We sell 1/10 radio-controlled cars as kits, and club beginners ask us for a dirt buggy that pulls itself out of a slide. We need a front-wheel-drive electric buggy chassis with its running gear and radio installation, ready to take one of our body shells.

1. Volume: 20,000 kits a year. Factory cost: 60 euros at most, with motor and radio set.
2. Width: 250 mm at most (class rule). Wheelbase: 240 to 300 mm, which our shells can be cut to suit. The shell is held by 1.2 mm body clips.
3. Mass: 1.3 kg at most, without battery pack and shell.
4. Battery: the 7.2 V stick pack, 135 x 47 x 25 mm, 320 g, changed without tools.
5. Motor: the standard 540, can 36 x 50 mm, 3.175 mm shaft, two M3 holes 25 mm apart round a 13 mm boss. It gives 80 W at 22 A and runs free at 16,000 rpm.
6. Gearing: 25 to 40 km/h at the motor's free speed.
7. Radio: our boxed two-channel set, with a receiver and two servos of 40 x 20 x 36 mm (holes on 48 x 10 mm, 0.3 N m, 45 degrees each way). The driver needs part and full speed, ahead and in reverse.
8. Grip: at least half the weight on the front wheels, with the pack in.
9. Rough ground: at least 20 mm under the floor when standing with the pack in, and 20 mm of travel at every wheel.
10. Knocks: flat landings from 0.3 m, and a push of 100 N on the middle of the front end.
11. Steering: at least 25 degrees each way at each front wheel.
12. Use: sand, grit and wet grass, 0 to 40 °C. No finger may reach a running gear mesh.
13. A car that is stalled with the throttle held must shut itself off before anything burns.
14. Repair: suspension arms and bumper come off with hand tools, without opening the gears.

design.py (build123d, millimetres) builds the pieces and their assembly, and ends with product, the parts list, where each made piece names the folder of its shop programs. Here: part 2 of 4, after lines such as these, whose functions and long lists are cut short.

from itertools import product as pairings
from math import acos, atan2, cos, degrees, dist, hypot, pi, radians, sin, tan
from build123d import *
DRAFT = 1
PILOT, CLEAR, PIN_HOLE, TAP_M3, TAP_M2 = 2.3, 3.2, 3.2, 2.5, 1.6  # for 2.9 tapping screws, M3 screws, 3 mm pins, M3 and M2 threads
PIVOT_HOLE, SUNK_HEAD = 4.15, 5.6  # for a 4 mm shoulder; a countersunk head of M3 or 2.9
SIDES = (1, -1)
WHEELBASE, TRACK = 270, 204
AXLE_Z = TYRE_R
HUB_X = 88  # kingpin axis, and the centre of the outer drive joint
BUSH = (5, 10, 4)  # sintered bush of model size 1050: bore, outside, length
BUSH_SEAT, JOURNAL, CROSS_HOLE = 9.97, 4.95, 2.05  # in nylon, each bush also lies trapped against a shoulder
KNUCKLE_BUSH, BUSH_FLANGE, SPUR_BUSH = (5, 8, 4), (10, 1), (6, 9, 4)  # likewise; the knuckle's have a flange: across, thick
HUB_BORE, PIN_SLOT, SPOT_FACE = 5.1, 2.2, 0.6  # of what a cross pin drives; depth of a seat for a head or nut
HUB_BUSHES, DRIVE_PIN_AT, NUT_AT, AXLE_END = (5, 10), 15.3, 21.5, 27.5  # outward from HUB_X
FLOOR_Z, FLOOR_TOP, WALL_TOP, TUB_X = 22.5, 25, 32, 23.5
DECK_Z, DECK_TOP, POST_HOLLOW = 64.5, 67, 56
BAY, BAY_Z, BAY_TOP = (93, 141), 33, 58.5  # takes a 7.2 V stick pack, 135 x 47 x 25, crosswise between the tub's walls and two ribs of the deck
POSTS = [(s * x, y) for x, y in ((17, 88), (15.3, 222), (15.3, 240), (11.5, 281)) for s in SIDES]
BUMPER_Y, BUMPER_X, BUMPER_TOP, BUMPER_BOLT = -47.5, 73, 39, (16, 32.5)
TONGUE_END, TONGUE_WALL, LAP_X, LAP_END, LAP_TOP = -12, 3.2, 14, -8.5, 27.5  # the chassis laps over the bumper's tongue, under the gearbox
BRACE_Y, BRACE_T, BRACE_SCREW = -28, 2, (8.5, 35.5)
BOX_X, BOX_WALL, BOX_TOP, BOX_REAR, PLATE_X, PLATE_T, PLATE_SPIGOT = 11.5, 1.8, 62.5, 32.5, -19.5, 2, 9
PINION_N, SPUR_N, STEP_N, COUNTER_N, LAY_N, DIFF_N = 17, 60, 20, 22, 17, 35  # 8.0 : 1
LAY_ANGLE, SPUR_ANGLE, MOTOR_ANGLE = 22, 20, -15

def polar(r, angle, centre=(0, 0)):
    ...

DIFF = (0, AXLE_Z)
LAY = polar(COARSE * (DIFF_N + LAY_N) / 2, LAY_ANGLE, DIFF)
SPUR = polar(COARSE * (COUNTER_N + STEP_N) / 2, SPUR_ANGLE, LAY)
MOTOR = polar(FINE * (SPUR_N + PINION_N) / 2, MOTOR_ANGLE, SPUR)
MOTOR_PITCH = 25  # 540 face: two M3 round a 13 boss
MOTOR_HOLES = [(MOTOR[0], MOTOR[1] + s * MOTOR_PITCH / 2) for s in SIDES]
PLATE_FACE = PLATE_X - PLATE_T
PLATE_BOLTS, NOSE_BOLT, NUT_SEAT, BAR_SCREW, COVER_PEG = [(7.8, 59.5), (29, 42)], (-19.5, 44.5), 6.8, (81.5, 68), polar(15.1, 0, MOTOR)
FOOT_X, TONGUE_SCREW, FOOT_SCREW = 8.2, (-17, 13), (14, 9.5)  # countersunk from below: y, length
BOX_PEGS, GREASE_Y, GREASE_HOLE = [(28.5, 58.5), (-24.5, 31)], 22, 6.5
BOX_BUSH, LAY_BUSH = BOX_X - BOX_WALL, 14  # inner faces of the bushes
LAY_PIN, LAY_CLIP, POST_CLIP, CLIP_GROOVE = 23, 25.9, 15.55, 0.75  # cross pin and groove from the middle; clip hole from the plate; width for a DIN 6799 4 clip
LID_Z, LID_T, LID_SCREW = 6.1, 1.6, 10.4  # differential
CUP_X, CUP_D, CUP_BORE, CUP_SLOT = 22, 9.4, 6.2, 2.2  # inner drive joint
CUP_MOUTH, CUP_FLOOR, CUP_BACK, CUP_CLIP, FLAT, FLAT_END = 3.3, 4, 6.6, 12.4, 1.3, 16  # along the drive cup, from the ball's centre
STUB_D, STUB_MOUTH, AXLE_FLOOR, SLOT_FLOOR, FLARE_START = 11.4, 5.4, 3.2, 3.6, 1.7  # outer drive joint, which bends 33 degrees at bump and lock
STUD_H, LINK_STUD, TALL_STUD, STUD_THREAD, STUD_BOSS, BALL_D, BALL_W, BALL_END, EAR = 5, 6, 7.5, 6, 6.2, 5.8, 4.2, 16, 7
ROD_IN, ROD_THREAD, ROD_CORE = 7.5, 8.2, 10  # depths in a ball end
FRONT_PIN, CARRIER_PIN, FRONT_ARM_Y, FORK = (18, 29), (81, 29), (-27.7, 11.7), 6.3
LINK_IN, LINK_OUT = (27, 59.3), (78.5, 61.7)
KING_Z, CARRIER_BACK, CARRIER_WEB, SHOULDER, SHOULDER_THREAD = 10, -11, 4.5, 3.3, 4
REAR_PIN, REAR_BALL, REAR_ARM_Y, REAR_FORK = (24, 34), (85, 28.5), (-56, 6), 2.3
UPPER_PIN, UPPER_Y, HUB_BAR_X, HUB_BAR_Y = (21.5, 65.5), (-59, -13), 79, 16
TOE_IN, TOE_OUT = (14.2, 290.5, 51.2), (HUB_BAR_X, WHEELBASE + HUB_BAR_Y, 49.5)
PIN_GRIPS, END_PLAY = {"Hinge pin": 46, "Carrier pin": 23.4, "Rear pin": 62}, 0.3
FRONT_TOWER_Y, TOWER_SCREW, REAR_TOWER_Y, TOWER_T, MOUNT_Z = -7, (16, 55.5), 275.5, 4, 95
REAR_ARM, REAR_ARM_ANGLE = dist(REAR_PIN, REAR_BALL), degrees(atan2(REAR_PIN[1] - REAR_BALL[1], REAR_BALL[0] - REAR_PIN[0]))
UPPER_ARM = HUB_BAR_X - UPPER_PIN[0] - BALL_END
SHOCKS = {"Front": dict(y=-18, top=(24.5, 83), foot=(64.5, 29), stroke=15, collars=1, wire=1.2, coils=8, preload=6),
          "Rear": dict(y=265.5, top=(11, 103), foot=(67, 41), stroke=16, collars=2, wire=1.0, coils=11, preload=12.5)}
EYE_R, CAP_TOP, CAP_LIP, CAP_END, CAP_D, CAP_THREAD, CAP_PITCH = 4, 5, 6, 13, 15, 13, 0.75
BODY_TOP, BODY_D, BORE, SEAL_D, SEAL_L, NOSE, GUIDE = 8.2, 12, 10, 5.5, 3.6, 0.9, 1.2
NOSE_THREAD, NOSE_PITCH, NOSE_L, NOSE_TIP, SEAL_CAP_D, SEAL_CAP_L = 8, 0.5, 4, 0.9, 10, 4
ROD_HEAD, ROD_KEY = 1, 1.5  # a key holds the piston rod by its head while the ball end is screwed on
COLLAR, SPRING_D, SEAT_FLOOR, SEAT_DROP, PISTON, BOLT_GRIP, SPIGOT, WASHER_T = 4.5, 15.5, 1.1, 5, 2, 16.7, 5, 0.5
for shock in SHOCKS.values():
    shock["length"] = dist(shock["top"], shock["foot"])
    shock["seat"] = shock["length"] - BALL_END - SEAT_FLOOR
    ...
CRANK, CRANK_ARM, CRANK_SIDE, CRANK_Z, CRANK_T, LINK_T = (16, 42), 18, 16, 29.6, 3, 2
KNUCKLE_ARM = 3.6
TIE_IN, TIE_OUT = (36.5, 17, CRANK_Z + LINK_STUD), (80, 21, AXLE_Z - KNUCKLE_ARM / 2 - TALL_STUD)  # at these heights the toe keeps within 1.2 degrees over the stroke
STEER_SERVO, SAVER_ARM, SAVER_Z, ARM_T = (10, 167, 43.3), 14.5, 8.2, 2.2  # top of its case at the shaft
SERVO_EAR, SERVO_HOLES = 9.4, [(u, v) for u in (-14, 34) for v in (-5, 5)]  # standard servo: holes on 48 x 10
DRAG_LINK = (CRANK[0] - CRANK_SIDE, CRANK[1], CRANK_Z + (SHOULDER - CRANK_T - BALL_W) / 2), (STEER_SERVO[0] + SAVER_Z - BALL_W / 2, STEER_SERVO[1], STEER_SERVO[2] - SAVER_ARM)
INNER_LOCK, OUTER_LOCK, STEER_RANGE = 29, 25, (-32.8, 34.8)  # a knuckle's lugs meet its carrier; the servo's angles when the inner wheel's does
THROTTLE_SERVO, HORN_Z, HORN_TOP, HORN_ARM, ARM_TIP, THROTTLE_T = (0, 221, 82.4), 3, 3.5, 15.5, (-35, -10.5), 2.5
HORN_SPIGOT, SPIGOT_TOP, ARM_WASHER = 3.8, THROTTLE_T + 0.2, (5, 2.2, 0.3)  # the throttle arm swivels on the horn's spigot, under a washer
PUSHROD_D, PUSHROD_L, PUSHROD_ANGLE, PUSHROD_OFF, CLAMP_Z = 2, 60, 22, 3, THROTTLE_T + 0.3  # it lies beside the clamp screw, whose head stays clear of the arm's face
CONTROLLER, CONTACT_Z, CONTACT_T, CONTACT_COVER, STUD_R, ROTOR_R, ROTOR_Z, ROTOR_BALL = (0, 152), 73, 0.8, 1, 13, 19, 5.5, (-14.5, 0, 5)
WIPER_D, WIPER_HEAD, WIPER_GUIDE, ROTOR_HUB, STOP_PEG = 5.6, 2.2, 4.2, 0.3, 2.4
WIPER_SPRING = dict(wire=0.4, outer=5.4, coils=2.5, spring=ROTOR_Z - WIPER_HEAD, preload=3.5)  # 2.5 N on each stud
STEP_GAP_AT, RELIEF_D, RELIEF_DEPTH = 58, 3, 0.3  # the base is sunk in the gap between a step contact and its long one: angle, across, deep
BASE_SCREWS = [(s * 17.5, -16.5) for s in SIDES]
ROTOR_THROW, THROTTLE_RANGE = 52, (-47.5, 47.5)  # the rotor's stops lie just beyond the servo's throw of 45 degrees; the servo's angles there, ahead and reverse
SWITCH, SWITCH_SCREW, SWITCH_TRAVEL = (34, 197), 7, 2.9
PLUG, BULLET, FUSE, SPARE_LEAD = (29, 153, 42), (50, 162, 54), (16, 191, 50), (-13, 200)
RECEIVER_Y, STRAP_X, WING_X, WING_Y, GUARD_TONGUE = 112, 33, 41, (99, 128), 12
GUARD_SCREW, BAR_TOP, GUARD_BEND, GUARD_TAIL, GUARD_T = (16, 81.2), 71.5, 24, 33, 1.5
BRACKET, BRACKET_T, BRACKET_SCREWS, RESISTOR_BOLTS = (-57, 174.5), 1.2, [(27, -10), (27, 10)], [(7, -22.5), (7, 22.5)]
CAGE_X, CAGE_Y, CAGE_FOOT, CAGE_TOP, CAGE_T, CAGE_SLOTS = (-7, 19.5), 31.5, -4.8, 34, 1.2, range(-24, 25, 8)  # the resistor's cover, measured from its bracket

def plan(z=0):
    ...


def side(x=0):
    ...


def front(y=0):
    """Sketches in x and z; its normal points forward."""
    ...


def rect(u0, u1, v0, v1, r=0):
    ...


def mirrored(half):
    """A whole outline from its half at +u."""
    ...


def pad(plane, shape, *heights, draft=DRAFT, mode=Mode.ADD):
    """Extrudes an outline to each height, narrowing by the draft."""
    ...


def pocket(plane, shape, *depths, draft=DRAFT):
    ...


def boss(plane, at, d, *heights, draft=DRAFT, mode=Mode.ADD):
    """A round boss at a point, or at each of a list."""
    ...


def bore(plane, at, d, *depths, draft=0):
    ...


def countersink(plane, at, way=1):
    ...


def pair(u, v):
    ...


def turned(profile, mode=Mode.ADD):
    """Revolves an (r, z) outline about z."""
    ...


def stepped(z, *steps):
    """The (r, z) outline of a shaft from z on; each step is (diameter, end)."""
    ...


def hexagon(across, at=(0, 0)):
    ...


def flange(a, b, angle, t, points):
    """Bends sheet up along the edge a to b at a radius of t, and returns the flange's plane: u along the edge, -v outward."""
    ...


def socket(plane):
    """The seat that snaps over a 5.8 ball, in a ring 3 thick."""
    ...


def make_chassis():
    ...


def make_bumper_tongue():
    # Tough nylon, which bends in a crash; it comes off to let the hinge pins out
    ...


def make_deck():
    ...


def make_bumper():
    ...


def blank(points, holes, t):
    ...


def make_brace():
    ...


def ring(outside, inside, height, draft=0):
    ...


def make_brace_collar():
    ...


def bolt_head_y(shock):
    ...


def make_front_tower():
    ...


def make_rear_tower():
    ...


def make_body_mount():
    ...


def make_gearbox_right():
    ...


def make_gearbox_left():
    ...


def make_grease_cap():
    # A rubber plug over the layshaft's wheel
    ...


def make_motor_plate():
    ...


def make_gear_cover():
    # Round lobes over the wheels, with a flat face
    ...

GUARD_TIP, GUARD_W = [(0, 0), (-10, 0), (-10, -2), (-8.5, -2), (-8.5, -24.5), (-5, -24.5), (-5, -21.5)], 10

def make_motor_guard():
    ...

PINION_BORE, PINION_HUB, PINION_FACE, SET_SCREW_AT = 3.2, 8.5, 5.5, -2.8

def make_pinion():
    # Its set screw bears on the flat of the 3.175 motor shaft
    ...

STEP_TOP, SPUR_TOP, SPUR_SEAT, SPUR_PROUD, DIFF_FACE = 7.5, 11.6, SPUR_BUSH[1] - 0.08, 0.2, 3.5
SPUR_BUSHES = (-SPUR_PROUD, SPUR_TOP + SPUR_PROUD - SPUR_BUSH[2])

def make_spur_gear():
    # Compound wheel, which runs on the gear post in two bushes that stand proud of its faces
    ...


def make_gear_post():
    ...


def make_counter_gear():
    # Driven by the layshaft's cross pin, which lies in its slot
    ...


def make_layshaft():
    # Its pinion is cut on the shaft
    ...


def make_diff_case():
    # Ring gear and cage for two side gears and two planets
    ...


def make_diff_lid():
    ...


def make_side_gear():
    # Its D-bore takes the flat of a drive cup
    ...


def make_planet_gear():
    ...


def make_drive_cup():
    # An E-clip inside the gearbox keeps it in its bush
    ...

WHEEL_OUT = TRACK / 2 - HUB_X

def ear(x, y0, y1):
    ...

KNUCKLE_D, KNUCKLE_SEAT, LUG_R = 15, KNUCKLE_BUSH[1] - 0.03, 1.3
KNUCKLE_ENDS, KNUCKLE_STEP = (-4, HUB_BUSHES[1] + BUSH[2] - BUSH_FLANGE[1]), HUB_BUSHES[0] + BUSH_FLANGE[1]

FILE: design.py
def make_knuckle(machined=True):
    (x, y), (inner, outer), half = (TIE_OUT[0] - HUB_X, TIE_OUT[1]), KNUCKLE_ENDS, KNUCKLE_ARM / 2
    with BuildPart() as part:
        boss(side(KNUCKLE_STEP), (0, 0), KNUCKLE_D, inner - KNUCKLE_STEP, draft=0)
        boss(side(KNUCKLE_STEP), (0, 0), KNUCKLE_D, outer - KNUCKLE_STEP, draft=12)
        boss(plan(), (0, 0), 7.4, KING_Z, -KING_Z, draft=2)
        pad(plan(), [(0.5, 5), (10, 5), (x + 0.7, y + 5.2, 3.6), (x - 5.2, y - 0.2, 3.6)], half, -half, draft=2)
        for s, lock in zip(SIDES, (INNER_LOCK, OUTER_LOCK)):  # lugs that meet the carrier's web at lock
            u, v, _ = Vector(CARRIER_BACK + LUG_R, s * 5).rotate(Axis.Z, -s * lock)
            boss(plan(), (u, v), 2 * LUG_R, half, -half, draft=2)
            pad(plan(), [(u - 0.5, v - s), (inner + 0.5, s * 6.6), (2, s * 6.6), (u + 0.3, v + s * 1.1)], half, -half, draft=2)
        bore(plan(), (x, y), CLEAR, 2, -2)
        bore(side(KNUCKLE_STEP), (0, 0), STUB_D + 0.4, inner - KNUCKLE_STEP, draft=-1.5)
        if machined:
            bore(side(), (0, 0), KNUCKLE_SEAT, outer)
            bore(plan(), (0, 0), 3, KING_Z, -KING_Z)
        else:
            bore(side(outer), (0, 0), KNUCKLE_SEAT - 0.5, KNUCKLE_STEP - outer, draft=1.5)
    return part.part


REAR_FOOT = Vector(SHOCKS["Rear"]["foot"][0] - REAR_PIN[0], SHOCKS["Rear"]["y"] + STUD_H - WHEELBASE, SHOCKS["Rear"]["foot"][1] - REAR_PIN[1]).rotate(Axis.Y, -REAR_ARM_ANGLE)


def rear_arm(s):
    # The hub's ball lies captive in the fork at its tip, on a hinge pin
    (y0, y1), (x, y, z), ears = REAR_ARM_Y, REAR_FOOT, PIN_GRIPS["Carrier pin"] / 2
    fork = [(REAR_ARM, 1 - ears), (REAR_ARM, -REAR_FORK - 0.3), (55.5, -REAR_FORK - 0.3, 1), (55.5, REAR_FORK + 0.3, 1), (REAR_ARM, REAR_FORK + 0.3), (REAR_ARM, ears - 1)]
    with BuildPart() as part:
        pad(plan(), [(s * p[0], *p[1:]) for p in [(0, y0 + 0.3), (5, y0 + 0.3, 3), (52.5, 1 - ears, 6), *fork, (44, ears - 1, 10),
                                                  (0, y1 - 0.3), (0, y1 - 7.7), (47, y1 - 7.7, 4.5), (4.5, y0 + 9, 1), (4, y0 + 7.7), (0, y0 + 7.7)]], 2.1, -2.1)
        pad(plan(2.1), rect(s * (x - 3.6), s * (x + 3.6), y, y + STUD_BOSS, 1), z + 1, draft=0.6)
        pocket(plan(-2.1), rect(s * (x - 1.9), s * (x + 1.9), y + 1.6, y + STUD_BOSS - 1.6, 1), z - 1)  # cores the post from below
        bore(front(y - 1), (s * x, z), TAP_M3, -8)
        ear(0, y0, y0 + 8)
        ear(0, y1 - 8, y1)
        ear(s * REAR_ARM, -ears, -REAR_FORK)
        ear(s * REAR_ARM, REAR_FORK, ears)
    return part.part


def make_rear_arm_right():
    return rear_arm(1)


def make_rear_arm_left():
    return rear_arm(-1)


def rod_hole(x, way, d, pilot):
    """Tapped for a rod, and cored deeper than its thread."""
    bore(side(x), (0, 0), pilot, way * ROD_CORE)
    if d:
        bore(side(x), (0, 0), d, way * ROD_THREAD)


def make_upper_arm(tapped=3):
    """Its origin lies on the hinge pin, in line with the ball end."""
    y0, y1 = (y + HUB_BAR_Y for y in UPPER_Y)
    with BuildPart() as part:
        pad(plan(), [(0, y0 + 0.3), (4, y0 + 0.3, 2), (UPPER_ARM - 0.5, -4, 2), (UPPER_ARM - 0.5, y1 - 0.3), (0, y1 - 0.3), (0, y1 - 6.7), (4.2, y1 - 6.7), (4.2, y0 + 6.7), (0, y0 + 6.7)], 2, -2)
        pocket(plan(), [(7.5, y0 + 10, 1.5), (35, -3.5, 1.5), (7.5, -3.5, 2)], 2, -2, draft=-DRAFT)
        boss(side(UPPER_ARM), (0, 0), 6, -10.5, draft=0)
        ear(0, y0, y0 + 7)
        ear(0, y1 - 7, y1)
        rod_hole(UPPER_ARM, -1, tapped, TAP_M3)
    return part.part


HUB_BAR = (HUB_BAR_X - HUB_X, TOE_OUT[2] + STUD_H - AXLE_Z, UPPER_PIN[1] - STUD_H - AXLE_Z)


def hub_channel(mode):
    # The bar is cored out between its two studs
    bar, low, high = HUB_BAR
    pad(side(bar + 1), rect(4 - HUB_BAR_Y, HUB_BAR_Y - 4, low + 1.8, high - 1.8, 1), -12, draft=-DRAFT, mode=mode)


def make_rear_hub():
    ball, (bar, low, high), end = (REAR_BALL[0] - HUB_X, REAR_BALL[1] - AXLE_Z), HUB_BAR, HUB_BUSHES[1] + BUSH[2]
    with BuildPart() as part:
        boss(side(), (0, 0), 14, -6, end, draft=0)
        pad(front(), [(-5.5, 6), (5, 6), (bar + 3, high - 1), (bar - 3, high - 1), (bar - 3, low)], 2, -2)
        pad(front(), [(ball[0] - 2.5, ball[1]), (ball[0] + 4, ball[1]), (7, -6), (-5.5, -6)], 1.5, -1.5)
        boss(front(), ball, 9, 1.5, -1.5)
        pad(front(), rect(bar - 3.4, bar + 3.4, low - 0.15, high + 0.15, 1), HUB_BAR_Y + 3.3, -HUB_BAR_Y - 3.3, draft=0.55)
        hub_channel(Mode.SUBTRACT)
        socket(Plane(front().from_local_coords(ball), z_dir=(0, 1, 0)))
        bore(side(HUB_BUSHES[0]), (0, 0), 10.3, -12)
        bore(side(), (0, 0), 7, end)
        for x in HUB_BUSHES:
            bore(side(x), (0, 0), BUSH_SEAT, BUSH[2])
        for s in SIDES:
            bore(plan(low - 1), (bar, s * HUB_BAR_Y), TAP_M3, 8)
    return part.part


def ball_end(shank, d, pilot):
    with BuildPart() as part:
        boss(plan(), (0, 0), 8.6, 1.5, -1.5)
        pad(plan(), [(2, -3), (7, -1.9), (7, 1.9), (2, 3)], 1.4, -1.4)
        boss(side(BALL_END), (0, 0), shank, 7.5 - BALL_END, draft=0)
        boss(side(7.5), (0, 0), shank, -2.5, draft=18)
        socket(plan())
        rod_hole(BALL_END, -1, d, pilot)
    return part.part


def make_ball_end(tapped=3):
    return ball_end(5.6, tapped, TAP_M3)


def make_small_ball_end(tapped=2):
    return ball_end(4.4, tapped, TAP_M2)


def pin_profile(grip):
    return stepped(-1, (5, 0), (3, grip + END_PLAY), (2.3, grip + END_PLAY + 0.65), (3, grip + 2))


def solid_of(profile):
    with BuildPart() as part:
        turned(profile)
    return part.part


def make_hinge_pin():
    return solid_of(pin_profile(PIN_GRIPS["Hinge pin"]))


def make_carrier_pin():
    return solid_of(pin_profile(PIN_GRIPS["Carrier pin"]))


def make_rear_pin():
    return solid_of(pin_profile(PIN_GRIPS["Rear pin"]))


SHOULDER_PROFILE, KEY, KEY_DEPTH = stepped(-SHOULDER_THREAD, (3, -0.5), (2.4, 0), (4, SHOULDER), (5.6, SHOULDER + 2)), 2, 1.5


def make_shoulder_screw():
    with BuildPart() as part:
        turned(SHOULDER_PROFILE)
        pocket(plan(SHOULDER + 2), hexagon(KEY), -KEY_DEPTH, draft=0)
    return part.part


# ---- Shocks: z runs from the top eye to the foot ----
def make_shock_eye():
    with BuildPart() as part:
        turned([(0, -EYE_R), (EYE_R, -EYE_R, 3.6), (4.5, CAP_LIP), (6, CAP_LIP), (6, CAP_LIP + 1.5), (4, CAP_LIP + 1.5), (3.4, CAP_LIP - 0.8), (0, CAP_LIP - 0.8)])
        for s in SIDES:
            pocket(plan(CAP_TOP - 0.8), rect(-6, 6, s * 2.6, s * 6), -9, draft=-DRAFT)
        bore(front(), (0, 0), SPIGOT + 0.25, 3, -3)
    return part.part


CAP_HOLE, CAP_CORE = 9.5, CAP_THREAD - CAP_PITCH

def make_shock_cap():
    return solid_of([(CAP_HOLE / 2, CAP_TOP), (CAP_D / 2 - 0.6, CAP_TOP), (CAP_D / 2, CAP_TOP + 0.6), (CAP_D / 2, CAP_END), (CAP_THREAD / 2, CAP_END), (CAP_THREAD / 2, CAP_LIP + 1.5),
                     (CAP_CORE / 2, CAP_LIP + 1.5), (CAP_CORE / 2, CAP_LIP), (CAP_HOLE / 2, CAP_LIP)])


def make_diaphragm():
    # Its rim is squeezed between the eye and the cylinder; the air above its dome makes room for the rod
    z = CAP_LIP + 1.4
    return solid_of([(0, z + 2.3), (2.6, z + 2.3, 1), (3.8, z), (6, z), (6, z + 0.9), (4.4, z + 0.9), (3.1, z + 3.1, 1.5), (0, z + 3.1)])


NOSE_CORE = NOSE_THREAD - NOSE_PITCH


def shock_body(shock):
    end, floor, tip = shock["nose"] - NOSE, shock["floor"], NOSE_CORE / 2 - 0.1
    return solid_of([(BORE / 2, BODY_TOP), (CAP_THREAD / 2, BODY_TOP), (CAP_THREAD / 2, CAP_END - 0.2), (BODY_D / 2, CAP_END - 0.2), (BODY_D / 2, end - NOSE_L), (NOSE_THREAD / 2, end - NOSE_L),
                     (NOSE_THREAD / 2, end - NOSE_TIP), (tip, end - NOSE_TIP), (tip, end), (SEAL_D / 2, end), (SEAL_D / 2, floor + GUIDE), (CLEAR / 2, floor + GUIDE), (CLEAR / 2, floor), (BORE / 2, floor)])


def make_front_shock_body():
    return shock_body(SHOCKS["Front"])


def make_rear_shock_body():
    return shock_body(SHOCKS["Rear"])


def rod_profile(shock):
    return stepped(-ROD_HEAD, (4.5, 0), (3, PISTON + 0.1), (2.3, PISTON + 0.75), (3, shock["rod"]))


def shock_rod(shock):
    with BuildPart() as part:
        turned(rod_profile(shock))
        pocket(plan(-ROD_HEAD), hexagon(ROD_KEY), ROD_HEAD, draft=0)
    return part.part


def make_front_shock_rod():
    return shock_rod(SHOCKS["Front"])


def make_rear_shock_rod():
    return shock_rod(SHOCKS["Rear"])


def make_piston():
    # Two holes meter the oil
    with BuildPart() as part:
        add(ring(BORE - 0.2, 3.1, PISTON))
        for s in SIDES:
            bore(plan(), (0, s * 3.4), 1.1, PISTON)
    return part.part


def make_seal_cap():
    # Screws on the cylinder's nose, over the two O-rings, by its knurled rim
    r, run_out = SEAL_CAP_D / 2, -NOSE - NOSE_TIP
    return solid_of([(CLEAR / 2, 0), (r - 0.6, 0), (r, -0.6), (r, -SEAL_CAP_L), (NOSE_THREAD / 2, -SEAL_CAP_L), (NOSE_THREAD / 2, run_out), (NOSE_CORE / 2, run_out), (NOSE_CORE / 2, -NOSE), (CLEAR / 2, -NOSE)])


def make_spring_collar():
    with BuildPart() as part:
        boss(plan(COLLAR / 2), (0, 0), 15, COLLAR / 2, -COLLAR / 2)
        bore(plan(COLLAR / 2), (0, 0), BODY_D + 0.2, COLLAR / 2, -COLLAR / 2, draft=-DRAFT)
    return part.part


def make_spring_seat():
    # Its slot slips over the rod when the spring is drawn back
    with BuildPart() as part:
        turned([(1.55, 0), (4, 0), (4.3, SEAT_DROP - 1.5), (6.3, SEAT_DROP - 1.5), (6.4, SEAT_DROP), (SPRING_D / 2, SEAT_DROP), (SPRING_D / 2, SEAT_DROP + 1.2),
                (3.1, SEAT_DROP + 1.2), (2.95, SEAT_FLOOR), (1.55, SEAT_FLOOR)])
        pocket(plan(), rect(-SPRING_D, 0, -1.6, 1.6), SEAT_DROP + 1.2, draft=0.6)
    return part.part


def make_front_spring():
    # Coil spring at its fitted length
    return ring(SPRING_D, SPRING_D - 2 * SHOCKS["Front"]["wire"], SHOCKS["Front"]["spring"])


def make_rear_spring():
    # Coil spring at its fitted length
    return ring(SPRING_D, SPRING_D - 2 * SHOCKS["Rear"]["wire"], SHOCKS["Rear"]["spring"])


# ---- Steering ----
def make_idler_crank():
    # The two cranks and the centre link make a parallelogram
    with BuildPart() as part:
        pad(plan(), rect(-3.8, 3.8, -CRANK_ARM - 3.8, 3.8, 3.7), CRANK_T)
        bore(plan(), [(0, 0), (0, -CRANK_ARM)], PIVOT_HOLE, CRANK_T)
    return part.part

def make_steering_crank():
    # The drag link's ball hangs under its side arm, below the motor
    with BuildPart() as part:
        add(make_idler_crank())
        pad(plan(), [(-3, -3.7), (-3, 3.7), (-CRANK_SIDE, 2.3), (-CRANK_SIDE, -2.3)], ARM_T)
        boss(plan(), (-CRANK_SIDE, 0), 7.8, ARM_T)
        bore(plan(), (-CRANK_SIDE, 0), CLEAR, ARM_T)
        countersink(plan(ARM_T), (-CRANK_SIDE, 0), -1)
    return part.part


LINK_Y = CRANK[1] - CRANK_ARM
LINK_OUTLINE = mirrored([(27.5, -3.5, 2), (TIE_IN[0] - 0.5, TIE_IN[1] - LINK_Y - 5.4, 3.5), (TIE_IN[0] + 5.4, TIE_IN[1] - LINK_Y - 0.5, 3.5), (31, 3.5, 5), (12, 3.5, 2), (10, 1.5, 2)])
LINK_TAPS, LINK_HOLES = pair(CRANK[0], 0) + pair(TIE_IN[0], TIE_IN[1] - LINK_Y), [(at, 2) for at in pair(22.5, 0)]


def make_centre_link():
    return blank(LINK_OUTLINE, [(at, 3) for at in LINK_TAPS] + LINK_HOLES, LINK_T)


# ---- Speed controller: z = 0 is the face of the contacts ----
def sector(r, a0, a1):
    return [polar(r, a0 + (a1 - a0) * k / 12) for k in range(13)]


# Neutral is the gap at 90 and 270 degrees; the step contacts feed the resistors, the long ones the motor
LONG_CONTACT = sector(STUD_R - 4, 56, -80) + sector(STUD_R + 4, -80, 24.2) + [(15.5, 27, 1), (10.7, 27, 1), (10.7, 15.9)]
STEP_CONTACT = [(2.8, 8.6), (4.3, 8), (8.7, 14.5), (7.6, 17), (7.6, 27, 1), (2.8, 27, 1)]
LONG_TAIL, STEP_TAIL = 13.1, 5.2
CONTACT_HOLES = {"long": [((LONG_TAIL, 16.5), 1.6), ((LONG_TAIL, 24.5), 1.6)], "step": [((STEP_TAIL, 17.6), 1.6), ((STEP_TAIL, 24.5), 1.6)]}
CONTACT_PLACES = [Pos(0, 0, -CONTACT_T), Rot(0, 180, 0)]


def make_long_contact():
    return blank(LONG_CONTACT, CONTACT_HOLES["long"], CONTACT_T)


def make_step_contact():
    return blank(STEP_CONTACT, CONTACT_HOLES["step"], CONTACT_T)


def contacts():
    return [place * piece for piece in (make_long_contact(), make_step_contact()) for place in CONTACT_PLACES]


SKIRT, ROTOR_SEAT = CONTACT_COVER + 0.7 - ROTOR_Z, ROTOR_Z - ROTOR_HUB - 0.2


def make_controller_base():
    # Moulded round its four contacts, which lie bare only in the studs' two tracks; four pegs stop the rotor
    foot = DECK_TOP - CONTACT_Z
    x, y, _ = Vector(WIPER_GUIDE + STOP_PEG / 2, STUD_R).rotate(Axis.Z, -ROTOR_THROW)
    with BuildPart() as part:
        pad(plan(), rect(-21, 21, -20, 20, 3), foot, CONTACT_COVER)
        pocket(plan(foot), rect(-19, 19, -18, 18, 1.5), -foot - 2)
        boss(plan(), (0, 0), 9, ROTOR_SEAT)
        boss(plan(CONTACT_COVER), pair(x, y) + pair(x, -y), STOP_PEG, 3)
        pocket(plan(-2), hexagon(5.8), ROTOR_SEAT + 0.5)
        bore(plan(), (0, 0), CLEAR, ROTOR_SEAT)
        with BuildSketch():
            for s in SIDES:
                with BuildLine(mode=Mode.PRIVATE):
                    track = CenterArc((0, 0), STUD_R, s * 90 - ROTOR_THROW - 2, 2 * ROTOR_THROW + 4)
                SlotArc(track, WIPER_D + 0.6)
        extrude(amount=CONTACT_COVER, mode=Mode.SUBTRACT)
        bore(plan(), pair(*polar(STUD_R, STEP_GAP_AT)), RELIEF_D, -RELIEF_DEPTH)  # the stud's dome stays on brass from part to full speed
        boss(plan(-2), BASE_SCREWS, 6.2, foot + 2)
        bore(plan(CONTACT_COVER), BASE_SCREWS, CLEAR, foot - CONTACT_COVER, draft=-0.6)
        add(contacts(), mode=Mode.SUBTRACT)
    return part.part


def make_rotor():
    # Each stud slides in a guide, and a spring of its own presses it on the contacts
    with BuildPart() as part:
        turned([(PIVOT_HOLE / 2, -ROTOR_HUB), (4.5, -ROTOR_HUB), (4.5, 0), (ROTOR_R - 1.8, 0), (ROTOR_R - 1.7, SKIRT), (ROTOR_R, SKIRT), (ROTOR_R - 0.1, 2.6, 0.5), (ROTOR_R - 1.6, 2.6),
                (ROTOR_R - 1.8, 2), (PIVOT_HOLE / 2, 2)])
        for s in SIDES:
            pad(plan(2), rect(s * 11.4, s * 17.6, -6.8, 6.8, 3), 2 if s < 0 else 0.8)
            pad(plan(), [(-WIPER_GUIDE, s * 8.8, 3), (WIPER_GUIDE, s * 8.8, 3), (WIPER_GUIDE, s * 17.5), (-WIPER_GUIDE, s * 17.5)], SKIRT)
            bore(plan(), (0, s * STUD_R), WIPER_D + 0.15, SKIRT, draft=-0.6)
            bore(plan(), (0, s * STUD_R), 4.2, 3)
        x, y, z = ROTOR_BALL
        boss(plan(z - 1), (x, y), 5.6, 1)
        boss(plan(), (x, y), 4.6, z - STUD_BOSS)
        bore(plan(), (x, y), TAP_M3, z, -2)
        bore(plan(), pair(x, -4) + pair(x, 4) + [(-x, y)], 1.6, z)
    return part.part


WIPER_NUT, WIPER_TOP, WIPER_DOME = 2.5, 5.5, 8
CONTACT_STUD_PROFILE = stepped(-ROTOR_Z, (WIPER_D, WIPER_HEAD - ROTOR_Z), (4, WIPER_NUT), (2.4, WIPER_NUT + 0.5), (3, WIPER_TOP))


def make_contact_stud():
    # Its nut is tight on its shoulder, and stands clear of the rotor
    with BuildPart() as part:
        turned(CONTACT_STUD_PROFILE)
        with Locations((0, 0, WIPER_DOME - ROTOR_Z)):
            Sphere(WIPER_DOME, mode=Mode.INTERSECT)
    return part.part


def make_contact_spring():
    # Coil spring at its fitted length
    return ring(WIPER_SPRING["outer"], WIPER_SPRING["outer"] - 2 * WIPER_SPRING["wire"], WIPER_SPRING["spring"])


def spline(d):
    """The standard servo's 25 teeth."""
    return [polar(d / 2 - 0.25 * (k % 2), 7.2 * k) for k in range(50)]


def make_servo_horn():
    with BuildPart() as part:
        pad(plan(HORN_TOP), rect(-HORN_ARM - 3.5, 5, -5, 5, 4.5), -2.5)
        boss(plan(HORN_TOP), (-HORN_ARM, 0), HORN_SPIGOT, SPIGOT_TOP, draft=0)
        boss(plan(1), (0, 0), 8.5, -1)
        pocket(plan(), spline(5.96), 2.3, draft=0)
        bore(plan(), (0, 0), 2.4, 4)
        bore(plan(), (-HORN_ARM, 0), 2.2, HORN_TOP + SPIGOT_TOP)
    return part.part


# The pushrod runs from the rotor's ball to the clamp; both places are given in the throttle arm
PUSHROD_BALL = Vector(*CONTROLLER, CONTACT_Z + ROTOR_Z + STUD_H) + ROTOR_BALL - THROTTLE_SERVO - (0, 0, HORN_Z + HORN_TOP)
PUSHROD_CLAMP = Vector(*polar(-PUSHROD_OFF, PUSHROD_ANGLE, ARM_TIP), CLAMP_Z - PUSHROD_D / 2 - 0.05)


def make_throttle_arm():
    # With the pushrod clamped in its tip it is one cranked link from the horn to the rotor; the rod slides in its groove to set neutral
    x, y = ARM_TIP
    jaw = Plane(Pos(x, y) * Rot(0, 0, PUSHROD_ANGLE))
    groove = Plane(PUSHROD_CLAMP, x_dir=(PUSHROD_CLAMP - PUSHROD_BALL).cross(Vector(0, 0, -1)), z_dir=PUSHROD_CLAMP - PUSHROD_BALL)
    with BuildPart() as part:
        pad(plan(), [(-HORN_ARM + 3.3, 3, 2.9), (x - 3, 5, 4), (x - 5, y - 6, 4), (-HORN_ARM + 3.3, -2.8, 2.9)], THROTTLE_T)
        boss(plan(), (-HORN_ARM, 0), 7.4, THROTTLE_T)
        pad(jaw, rect(-PUSHROD_OFF - 2.6, 1, -4.5, 4.5, 1), THROTTLE_T, -1)
        pad(jaw.offset(THROTTLE_T), rect(2, 3.3, -1.2, 1.2), CLAMP_Z - THROTTLE_T)  # heel for the screw's head, opposite the rod
        boss(plan(), ARM_TIP, 6, -3.9)  # takes the clamp screw's thread
        pocket(plan(THROTTLE_T), [(-HORN_ARM - 4, 0, 1), (x, 1.5, 1.5), (x + 3.5, y + 3, 1)], -0.8)
        bore(groove, (0, 0), PUSHROD_D, 8, -8)
        pocket(groove, rect(-PUSHROD_D / 2, PUSHROD_D / 2, 0, 2), 8, -8, draft=0)
        bore(plan(), (-27, -2.5), 4, 3)
        bore(plan(), (-HORN_ARM, 0), HORN_SPIGOT + 0.25, 3)
        bore(plan(), ARM_TIP, PILOT, 3, -4)
    return part.part


BRACKET_FLOOR = [(0, -27), (14, -27, 2), (14, -16, 2), (30.5, -16, 2), (30.5, 16, 2), (14, 16, 2), (14, 27, 2), (0, 27)]
BRACKET_WALL = [(0, 0), (54, 0), (54, -16, 1.5), (0, -16, 1.5)]
BRACKET_HOLES = [(at, CLEAR) for at in BRACKET_SCREWS + RESISTOR_BOLTS]


def make_resistor_bracket():
    with BuildPart() as part:
        add(blank(BRACKET_FLOOR, BRACKET_HOLES, BRACKET_T))
        flange((0, 27), (0, -27), 90, BRACKET_T, BRACKET_WALL)
    return part.part


def make_resistor_cover():
    # Drops over the resistor and its bracket, and is held by the bracket's screws; its slots pass air but no finger
    (x0, x1), y, t = CAGE_X, CAGE_Y, CAGE_T
    with BuildPart() as part:
        pad(plan(CAGE_FOOT), rect(x0, x1, -y, y, 3), CAGE_TOP - CAGE_FOOT)
        pocket(plan(CAGE_FOOT), rect(x0 + t, x1 - t, t - y, y - t, 3 - t), CAGE_TOP - t - CAGE_FOOT)
        pocket(plan(CAGE_FOOT), rect(x1 - 3, x1 + 1, -16.5, 16.5), BRACKET_T - CAGE_FOOT, draft=0)  # straddles the bracket's neck
        pad(plan(BRACKET_T), rect(x1 - 1, 30, -15.8, 15.8), t)
        for v in CAGE_SLOTS:
            pocket(plan(CAGE_TOP), rect(x0 + 3.5, x1 - 3.5, v - 2.5, v + 2.5), -2)
            pocket(side(x0 - 1), rect(v - 2.5, v + 2.5, 5, 29), x1 - x0 + 2, draft=0)
        bore(plan(BRACKET_T), BRACKET_SCREWS, CLEAR, 2)
    return part.part


def make_side_guard():
    with BuildPart() as part:
        pad(plan(), [(-3.3, -26), (5.5, -26), (1, 14.5), (-GUARD_TONGUE, 14.5), (-GUARD_TONGUE, -14.5), (-3.3, -14.5)], 0.6, -0.6)
        pad(plan(), [(5, -26.2), (6.8, -26.2), (2, 16), (0.3, 16)], 2.8, -2.8)
    return part.part


# ---- Bought parts ----
def cross_recess(z, size):
    for u, v in ((size, 0.35), (0.35, size)):
        pocket(plan(z), rect(-u, u, -v, v), -size * 0.8, draft=0)


def screw(d, length, point=0.12):
    """Pan head with a cross recess: ISO 7045, or with a long point a tapping screw."""
    r, high = {2.2: (2.1, 1.8), 2.9: (2.75, 2.4), 3: (2.8, 2.4), 2: (2, 1.6)}[d]
    with BuildPart() as part:
        turned([(0, -length), (d / 2 - point * d / (1 if point < 0.5 else 2), -length), (d / 2, point * d - length), (d / 2, 0), (r, 0), (r, high * 0.45), (r * 0.6, high), (0, high)])
        cross_recess(high, d / 2)
    return part.part


def tapping(length, d=2.9):
    return screw(d, length, 0.8)


def collar_screw(length):
    """A 2.9 tapping screw with a collar under its head: DIN 968."""
    with BuildPart() as part:
        add(tapping(length))
        boss(plan(), (0, 0), 7.5, 0.6, draft=0)
    return part.part


def sunk_screw(d, length, point):
    with BuildPart() as part:
        r = SUNK_HEAD / 2 - 0.05
        turned([(0, -length), (d / 2 - point / 2, -length), (d / 2, point - length), (d / 2, d / 2 - r - 0.35), (r, -0.35), (r, 0), (0, 0)])
        cross_recess(0, d / 2)
    return part.part


def nut(d, across, height, insert=0):
    with BuildPart() as part:
        pad(plan(), hexagon(across), height, draft=0)
        if insert:
            boss(plan(height), (0, 0), across - 0.4, insert, draft=15)
        bore(plan(), (0, 0), d, height + insert)
    return part.part


def e_clip(groove, outside, t):
    with BuildPart() as part:
        add(ring(outside, groove, t))
        pocket(plan(), [(0, -0.4 * groove), (outside, -0.5 * groove), (outside, 0.5 * groove), (0, 0.4 * groove)], t, draft=0)
    return part.part


def rod(d, length):
    return solid_of(stepped(-length, (d, 0)))


def dowel(d, length):
    return solid_of(stepped(0, (d, length)))


def ball_stud(thread, height=STUD_H):
    with BuildPart() as part:
        turned(stepped(-thread, (3, 0), (5, height - 4), (2.8, height)))
        with Locations((0, 0, height)):
            Sphere(BALL_D / 2)
        cross_recess(height + BALL_D / 2, 1.4)
    return part.part


def hollow_ball(hole):
    with BuildPart() as part:
        Sphere(BALL_D / 2)
        boss(plan(-BALL_W / 2), (0, 0), 2 * BALL_D, BALL_W, draft=0, mode=Mode.INTERSECT)
        bore(plan(-BALL_W / 2), (0, 0), hole, BALL_W)
    return part.part


def flanged_bush():
    (inside, outside, length), (across, t) = KNUCKLE_BUSH, BUSH_FLANGE
    return solid_of([(inside / 2, 0), (across / 2, 0), (across / 2, t), (outside / 2, t), (outside / 2, length), (inside / 2, length)])


MOTOR_TABS = [(9.5, 12), (-8, 13.5)]


def motor_can():
    # Can, end bell and brush terminals as one
    with BuildPart() as part:
        turned([(1.65, 2), (6.5, 2), (6.5, 0), (17.9, 0, 1.5), (17.9, -40), (17.5, -40), (17.5, -43, 1), (6.5, -43), (6.5, -50, 1), (0, -50), (0, -40), (1.65, -40)])
        bore(plan(), [(0, s * MOTOR_PITCH / 2) for s in SIDES], 3, -6)
        boss(front(12), (1.5, -46), 5, -8.5, draft=0)  # suppressor
        pad(plan(-43), rect(-1, 4, 5, 13), -4, draft=0)
        for u, v in MOTOR_TABS:
            pad(plan(-42), rect(u - 2.5, u + 2.5, v - 1.5, v + 1.5, 1), -7, draft=0)
            pad(plan(-49), rect(u - 3.5, u + 3.5, v - 1.3, v + 1.3, 1.2), -3, draft=0)
    return part.part


def motor_shaft():
    with BuildPart() as part:
        turned(stepped(-39, (3.175, 14.5)))
        pocket(plan(4), rect(1.25, 2, -2, 2), 11, draft=0)
    return part.part


def servo_case():
    """z = 0 is the top of the case; the shaft is the z axis."""
    # Grommets and eyelets are one with the ears
    with BuildPart() as part:
        pad(plan(), rect(-10, 30, -10, 10, 1.5), -36, draft=0)
        pad(plan(-SERVO_EAR), rect(-17.3, 37.3, -9, 9, 1.5), 2.5, draft=0)
        boss(plan(), (0, 0), 13, 2.5, draft=10)
        boss(plan(), [(10, -4), (12, 4)], 3.4, 0.8, draft=10)
        pocket(plan(), rect(16, 28, -8, 8, 0.5), -0.3, draft=0)
        bore(plan(2.5), (0, 0), 6.1, -6)
        for at in SERVO_HOLES:
            bore(plan(-SERVO_EAR), at, 3.4, 2.5)
    return part.part


def servo_shaft(saver=False):
    # The saver's spring and cam, which yield in a crash, are one with its arm
    with BuildPart() as part:
        turned(stepped(-3.4, (5.9, HORN_Z - 0.3)))
        pad(plan(HORN_Z - 0.3), spline(5.9), 2.6, draft=0)
        if saver:
            boss(plan(HORN_Z), (0, 0), 15, SAVER_Z + ARM_T - HORN_Z, draft=0)
            pad(plan(SAVER_Z), [(-5, 0), (-3.5, -SAVER_ARM - 3.6, 3.5), (3.5, -SAVER_ARM - 3.6, 3.5), (5, 0)], ARM_T, draft=0)
            bore(plan(SAVER_Z), (0, -SAVER_ARM), CLEAR, ARM_T)
            countersink(plan(SAVER_Z + ARM_T), (0, -SAVER_ARM), -1)
        else:
            bore(plan(HORN_Z + 2.3), (0, 0), 1.7, -7)
    return part.part


def receiver():
    # Case, crystal and plugs as one
    with BuildPart() as part:
        pad(plan(), rect(-22.5, 22.5, -16, 16, 1.5), 15.5, draft=0)
        chamfer(part.edges().group_by(Axis.Z)[-1], 0.8)
        pocket(plan(15.5), rect(-23, -6, 3, 17), -4, draft=0)  # plug bay
        pocket(front(-16), rect(-19, 19, 3, 12, 1.5), -0.5, draft=0)
        for y in range(3, 15, 2):  # ribbed top
            pocket(plan(15.5), rect(-5, 21, y, y + 0.8), -0.3, draft=0)
        pad(plan(15), rect(2, 15, 7, 14, 1), 3, draft=0)
        pad(plan(18), rect(3.5, 13.5, 8.5, 12.5, 1.9), 5, draft=0)  # crystal
        for y in (5, 8.5, 12):
            pad(plan(11.5), rect(-19, -11, y, y + 2.7), 4.5, draft=0)
    return part.part


RESISTOR_TABS = [(u, v) for u in (-2.5, 2.5) for v in (-16, 16)]

def resistor():
    with BuildPart() as part:
        pad(plan(), rect(-4.5, 4.5, -26, 26, 2), 1, draft=0)
        pad(plan(1), rect(-6, 7, -19, 19, 1), 23, draft=0)
        fillet(part.edges().group_by(Axis.Z)[-1], 0.9)
        for u, v in RESISTOR_TABS:
            pad(plan(24), rect(u - 0.3, u + 0.3, v - 2, v + 2), 5, draft=0)
        for u, v in RESISTOR_BOLTS:
            bore(plan(), (0, v), CLEAR, 1)
    return part.part


STRAP_MID = sum(BAY) / 2


def strap():
    # A releasable tie, looped round the wing and the empty bay; its ratchet is one with the band
    half, top = (BAY[1] - BAY[0]) / 2, DECK_TOP + 1.2
    with BuildPart() as part:
        pad(side(), rect(-half - 1.2, half + 1.2, BAY_Z - 1.2, top, 7), 3.7, -3.7, draft=0)
        pocket(side(), rect(-half, half, BAY_Z, DECK_TOP, 5.8), 4, -4, draft=0)
        pad(side(), rect(-half - 34, -half + 8, top - 0.2, top + 1), 3.7, -3.7, draft=0)
        pad(side(), rect(-half - 12, -half - 4, top - 2.5, top + 3, 1), 4.7, -4.7, draft=0)
    return part.part


def block(length, width, height, r=0):
    return blank(rect(-length / 2, length / 2, -width / 2, width / 2, r), [], height)


def strap_tape():
    with BuildPart() as part:
        pad(front(), mirrored([(3.72, 1.22), (3.72, 0), (5.5, 0), (5.5, 0.2), (3.92, 0.2), (3.92, 1.42)]), 4, -4, draft=0)
    return part.part


def slide_switch():
    with BuildPart() as part:
        pad(plan(), rect(-4, 4, -SWITCH_SCREW - 2.5, SWITCH_SCREW + 2.5, 1), -9, draft=0)
        pocket(plan(), rect(-1.35, 1.35, -SWITCH_TRAVEL, SWITCH_TRAVEL), -3.05, draft=0)
        bore(plan(), [(0, s * SWITCH_SCREW) for s in SIDES], PILOT, -8)
    return part.part


def switch_knob():
    # It stands 4 above the screws' heads
    return blank(rect(-1.3, 1.3, -SWITCH_TRAVEL, 0, 0.4), [], 12)


def fuse_holder():
    # It hangs in the plus lead under the deck, and is drawn out sideways to change a fuse
    with BuildPart() as part:
        pad(side(), rect(-9, 9, -8, 12, 2), 4.5, -4.5, draft=0)
        boss(front(), (0, 2), 6, 11, -11, draft=0)
    return part.part


def tail_sleeve():
    # Shrunk over a contact's tail and the leads on it
    with BuildPart() as part:
        pad(front(), rect(-3, 3, -1.2, 1.2, 0.7), -8.5, draft=0)
        boss(front(8), (0, 0), 5.4, -11.5, draft=1.5)
        pocket(front(), rect(-2.4, 2.4, -CONTACT_T / 2, CONTACT_T / 2), -9, draft=0)
        bore(front(8.6), (0, 0), 4, -11)
    return part.part


def battery_plug():
    with BuildPart() as part:
        pad(front(9), rect(-3.2, 3.2, -6.5, 6.5, 1.5), 18, draft=0)
        bore(front(-9), [(0, 3.2), (0, -3.2)], 4.4, -10)
    return part.part


def bent(points, d, radius):
    with BuildPart() as part:
        corners = [Vector(p) for p in points]
        ways = [(b - a).normalized() for a, b in zip(corners, corners[1:])]
        with BuildLine() as path:
            start = corners[0]
            for corner, a, b in zip(corners[1:], ways, ways[1:]):
                back = radius * tan(radians(a.get_angle(b) / 2))
                Line(start, corner - a * back)
                TangentArc(corner - a * back, start := corner + b * back, tangent=a)
            Line(start, corners[-1])
        with BuildSketch(Plane(corners[0], z_dir=ways[0])):
            Circle(d / 2)
        sweep(path=path.wire())
    return part.part


def cover_clip():
    return bent([(0, -9, 0), (0, 9, 0), (5, 9, 0), (5, 2.6, 0), (2.12, 2.6, 0), (2.12, -9, 0)], 1, 1.2)


def aim(at, z, x=None):
    """The place whose z axis points along z."""
    return Plane(at, x_dir=x, z_dir=z).location


def across(at, s, x=0):
    """On an axis across the car through (y, z), with its own z toward side s and its own x to the rear."""
    return aim((x, *at), (s, 0, 0), (0, 1, 0))


def sided(point, s):
    return Vector(s * point[0], *point[1:])


def meshed(angle, teeth, line, mate):
    """The angle of the mate of a gear that stands at angle, with the mate's axis along line."""
    return line + 180 + 180 / mate - (angle - line) * teeth / mate


if __name__ == "__main__":
    UP, DOWN, AHEAD, BACK, RIGHT, LEFT = (0, 0, 1), (0, 0, -1), (0, -1, 0), (0, 1, 0), (1, 0, 0), (-1, 0, 0)
    F, R = SHOCKS["Front"], SHOCKS["Rear"]
    xz = lambda at, y, s: Vector(s * at[0], y, at[1])
    flipped, turned_round = {1: Rot(), -1: Rot(0, 180, 0)}, {1: Rot(), -1: Rot(0, 0, 180)}

    lay_turn = meshed(90, DIFF_N, LAY_ANGLE, LAY_N)
    spur_turn = meshed(lay_turn, COUNTER_N, SPUR_ANGLE, STEP_N)
    motor_turn = meshed(spur_turn, SPUR_N, MOTOR_ANGLE, PINION_N)
    upright = lambda s, x=0, y=0: aim((x, y, AXLE_Z), (s, 0, 0), UP)
    diff = upright(1)
    layshaft = across(LAY, -1) * Rot(0, 0, -lay_turn)
    post = across(SPUR, -1, PLATE_FACE)
    motor = aim((PLATE_X, *MOTOR), LEFT, AHEAD)
    spur = post * Pos(0, 0, SPUR_PROUD + 0.15) * Rot(0, 0, -spur_turn)
    cups, shafts = [upright(-s, s * CUP_X) for s in SIDES], [upright(s, s * CUP_X) for s in SIDES]
    armature = across(MOTOR, -1, PLATE_X) * Rot(0, 0, -motor_turn)
    pinion = armature * Pos(0, 0, 9.3)

    hubs = [upright(s, s * HUB_X, y) for y in (0, WHEELBASE) for s in SIDES]
    wheels = [hub * Pos(0, 0, WHEEL_OUT) for hub in hubs]

    tops = [xz(k["top"], k["y"], s) for k in (F, R) for s in SIDES]
    feet = [xz(k["foot"], k["y"], s) for k in (F, R) for s in SIDES]
    shocks = [(aim(a, b - a, Vector(BACK).cross(b - a)), k) for a, b, k in zip(tops, feet, (F, F, R, R))]
    spigots = [aim(xz(k["top"], bolt_head_y(k) - BOLT_GRIP, s), AHEAD) for k in (F, R) for s in SIDES]
    steer_servo, throttle_servo = aim(STEER_SERVO, RIGHT, BACK), aim(THROTTLE_SERVO, UP, BACK)
    horn = Pos(THROTTLE_SERVO) * Pos(0, 0, HORN_Z)
    throttle_arm = horn * Pos(0, 0, HORN_TOP)
    swivel = throttle_arm * Pos(-HORN_ARM, 0)
    controller = Pos(*CONTROLLER, CONTACT_Z)
    rotor = controller * Pos(0, 0, ROTOR_Z)
    bracket = Pos(*BRACKET, WALL_TOP)
    resistor_at = bracket * Pos(RESISTOR_BOLTS[0][0], 0, BRACKET_T)
    guard = Pos(*GUARD_SCREW, BAR_TOP) * Pos(GUARD_W / 2, -GUARD_TAIL, -GUARD_T) * Rot(GUARD_BEND, 0, 0) * Pos(0, 0, GUARD_T)
    bullet = aim(BULLET, (6, 1, -8))
    crank_pivots = [(s * CRANK[0], CRANK[1], CRANK_Z) for s in SIDES]
    link_pivots = [(s * CRANK[0], LINK_Y, CRANK_Z) for s in SIDES]
    cranks = [Pos(at) * Pos(0, 0, (SHOULDER - CRANK_T) / 2) for at in crank_pivots]
    tails = [controller * Pos(s * x, 20.3, -CONTACT_T / 2) for x in (LONG_TAIL, STEP_TAIL) for s in SIDES]
    throttle_rod = (throttle_arm.position + PUSHROD_BALL, throttle_arm.position + PUSHROD_CLAMP)

    # Rods with a ball end at each end: (ball, ball)
    upper_links = [(xz(LINK_IN, 0, s), xz(LINK_OUT, 0, s)) for s in SIDES]
    tie_rods = [(sided(TIE_IN, s), sided(TIE_OUT, s)) for s in SIDES]
    toe_links = [(sided(TOE_IN, s), sided(TOE_OUT, s)) for s in SIDES]
    drag_link = [Vector(ball) for ball in DRAG_LINK]
    ball_nuts = [aim(ball, way) for ball, way in zip(drag_link, (UP, RIGHT))]
    upper_balls = [Vector(s * HUB_BAR_X, WHEELBASE - HUB_BAR_Y, UPPER_PIN[1]) for s in SIDES]
    lower_balls = [xz(REAR_BALL, WHEELBASE, s) for s in SIDES]
    rod_length = lambda a, b: round((b - a).length - 2 * (BALL_END - ROD_IN))
    rod_at = lambda a, b: aim((a + b) / 2, b - a) * Pos(0, 0, rod_length(a, b) / 2)
    end_at = lambda a, b, way=UP: aim(a, (b - a).cross(Vector(way).cross(b - a)), b - a)
    ends_at = lambda links: [place for a, b in links for place in (end_at(a, b), end_at(b, a))]
    drag_ends = [end_at(*drag_link), end_at(*drag_link[::-1], RIGHT)]
    stud_at = lambda ball, way, height=STUD_H: aim(ball - Vector(way) * height, way)
    studs = ([(ball, UP) for link in upper_links for ball in link] + [(ball, DOWN) for link in toe_links for ball in link]
             + [(ball, UP) for ball in upper_balls] + [(ball, AHEAD) for ball in feet] + [(throttle_rod[0], UP)])
    pins = {"Hinge pin": [aim(xz(FRONT_PIN, BRACE_Y - BRACE_T, s), BACK, DOWN) for s in SIDES] + [aim(xz(UPPER_PIN, WHEELBASE + UPPER_Y[1], s), AHEAD, DOWN) for s in SIDES],
            "Carrier pin": [aim(xz(at, y - PIN_GRIPS["Carrier pin"] / 2, s), BACK, DOWN) for at, y in ((CARRIER_PIN, 0), (REAR_BALL, WHEELBASE)) for s in SIDES],
            "Rear pin": [aim(xz(REAR_PIN, WHEELBASE + REAR_ARM_Y[1], s), AHEAD, DOWN) for s in SIDES]}
    pin_clips = [place * Pos(0, 0, PIN_GRIPS[kind] + END_PLAY + 0.02) for kind in pins for place in pins[kind]]

    each = lambda piece, places: [place * piece for place in places]
    in_shocks = lambda piece, z: [place * Pos(0, 0, z(k)) * piece for place, k in shocks]
    m3_nut, lock_nut, clip, bush, shoulder_screw = nut(3, 5.5, 2.4), nut(3, 5.5, 2.4, 1.6), e_clip(2.3, 6, 0.6), ring(BUSH[1], BUSH[0], BUSH[2]), make_shoulder_screw()
    screw_9, screw_13 = tapping(9.5), tapping(13)
    assembly = Compound(children=[
        Pos() * make_chassis(),  # Chassis-1
        Pos() * make_deck(),  # Deck-1
        *each(screw_9, [Pos(*at, DECK_TOP) for at in POSTS[:-2]]),  # Deck screw
        Pos() * make_bumper_tongue(),  # Bumper tongue-1
        *each(sunk_screw(2.9, TONGUE_SCREW[1], 2.3), [aim((*at, FLOOR_Z), DOWN) for at in pair(FOOT_X, TONGUE_SCREW[0])]),  # Tongue screw
        Pos(0, BUMPER_Y, 0) * make_bumper(),  # Bumper-1
        *each(screw(3, 12), [aim(xz(BUMPER_BOLT, BUMPER_Y - 2.8, s), AHEAD) for s in SIDES]),  # Bumper bolt
        *each(lock_nut, [aim(xz(BUMPER_BOLT, BUMPER_Y + TONGUE_WALL, s), BACK) for s in SIDES]),  # Bumper nut
        front(BRACE_Y).location * make_brace(),  # Brace-1
        *each(make_brace_collar(), [aim(xz(BRACE_SCREW, BRACE_Y - BRACE_T, s), AHEAD) for s in SIDES]),  # Brace collar
        *each(screw_13, [aim(xz(BRACE_SCREW, BRACE_Y - BRACE_T - 3, s), AHEAD) for s in SIDES]),  # Brace screw
        Pos() * make_front_tower(),  # Front tower-1
        *each(screw_9, [aim(xz(TOWER_SCREW, FRONT_TOWER_Y - TOWER_T / 2 + SPOT_FACE, s), AHEAD) for s in SIDES]),  # Front tower screw
        Pos() * make_rear_tower(),  # Rear tower-1
        *each(screw_13, [Pos(*at, DECK_TOP + 2.65) for at in POSTS[-2:]]),  # Rear tower screw
        Pos(0, REAR_TOWER_Y - TOWER_T / 2, MOUNT_Z) * make_body_mount(),  # Body mount-1
        aim((0, REAR_TOWER_Y + TOWER_T / 2 - SPOT_FACE, MOUNT_Z), BACK) * screw_9,  # Mount screw-1
        Pos() * make_gearbox_right(),  # Gearbox right-1
        Pos() * make_gearbox_left(),  # Gearbox left-1
        Pos(0, GREASE_Y, BOX_TOP) * make_grease_cap(),  # Grease cap-1
        *each(sunk_screw(2.9, FOOT_SCREW[1], 2.3), [aim((*at, FLOOR_Z), DOWN) for at in pair(FOOT_X, FOOT_SCREW[0])]),  # Gearbox screw
        *each(screw(3, 35), [across(at, -1, PLATE_FACE) for at in PLATE_BOLTS]),  # Plate bolt
        across(NOSE_BOLT, -1, -BOX_X) * screw(3, 25),  # Nose bolt-1
        *each(m3_nut, [across(at, 1, BOX_X - SPOT_FACE) for at in PLATE_BOLTS + [NOSE_BOLT]]),  # Gearbox nut
        *each(bush, [across(at, s, s * x) for at, s, x in ((DIFF, 1, BOX_BUSH), (LAY, 1, BOX_BUSH), (DIFF, -1, BOX_BUSH), (LAY, -1, LAY_BUSH))]),  # Gearbox bush
        side(PLATE_FACE).location * make_motor_plate(),  # Motor plate-1
        across(BAR_SCREW, -1, PLATE_FACE) * screw_9,  # Plate screw-1
        motor * motor_can(),  # Motor-1
        armature * motor_shaft(),  # Motor shaft-1
        *each(screw(3, 6), [across(at, -1, PLATE_FACE) for at in MOTOR_HOLES]),  # Motor screw
        pinion * make_pinion(),  # Pinion-1
        pinion * aim((4.25, 0, SET_SCREW_AT), RIGHT) * rod(3, 3),  # Set screw-1
        post * make_gear_post(),  # Gear post-1
        across(SPUR, 1, PLATE_X) * nut(4, 7, 3.2),  # Post nut-1
        spur * make_spur_gear(),  # Spur gear-1
        *each(ring(SPUR_BUSH[1], SPUR_BUSH[0], SPUR_BUSH[2]), [spur * Pos(0, 0, z) for z in SPUR_BUSHES]),  # Spur bush
        side(PLATE_FACE).location * make_gear_cover(),  # Gear cover-1
        post * Pos(0, 0, POST_CLIP) * Rot(0, 0, -90) * cover_clip(),  # Cover clip-1
        guard * make_motor_guard(),  # Motor guard-1
        Pos(*GUARD_SCREW, BAR_TOP + GUARD_T) * screw_9,  # Guard screw-1
        layshaft * make_layshaft(),  # Layshaft-1
        layshaft * aim((-5, 0, LAY_PIN), RIGHT) * dowel(2, 10),  # Layshaft pin-1
        layshaft * Pos(0, 0, LAY_PIN - 1) * make_counter_gear(),  # Counter gear-1
        layshaft * Pos(0, 0, LAY_CLIP + 0.02) * e_clip(4, 9, 0.7),  # Layshaft clip-1
        diff * make_diff_case(),  # Diff case-1
        diff * Pos(0, 0, LID_Z) * make_diff_lid(),  # Diff lid-1
        *each(tapping(9.5, 2.2), [diff * Pos(0, s * LID_SCREW, LID_Z + LID_T - SPOT_FACE) for s in SIDES]),  # Diff screw
        diff * aim((-11, 0, 0), RIGHT) * dowel(3, 22),  # Cross shaft-1
        *each(make_planet_gear(), [diff * aim((0, 0, 0), (s, 0, 0), BACK) for s in SIDES]),  # Planet gear
        *each(make_side_gear(), [upright(s) for s in SIDES]),  # Side gear
        *each(make_drive_cup(), cups),  # Drive cup
        *each(e_clip(4, 9, 0.7), [place * Pos(0, 0, CUP_CLIP + 0.02) for place in cups]),  # Cup clip
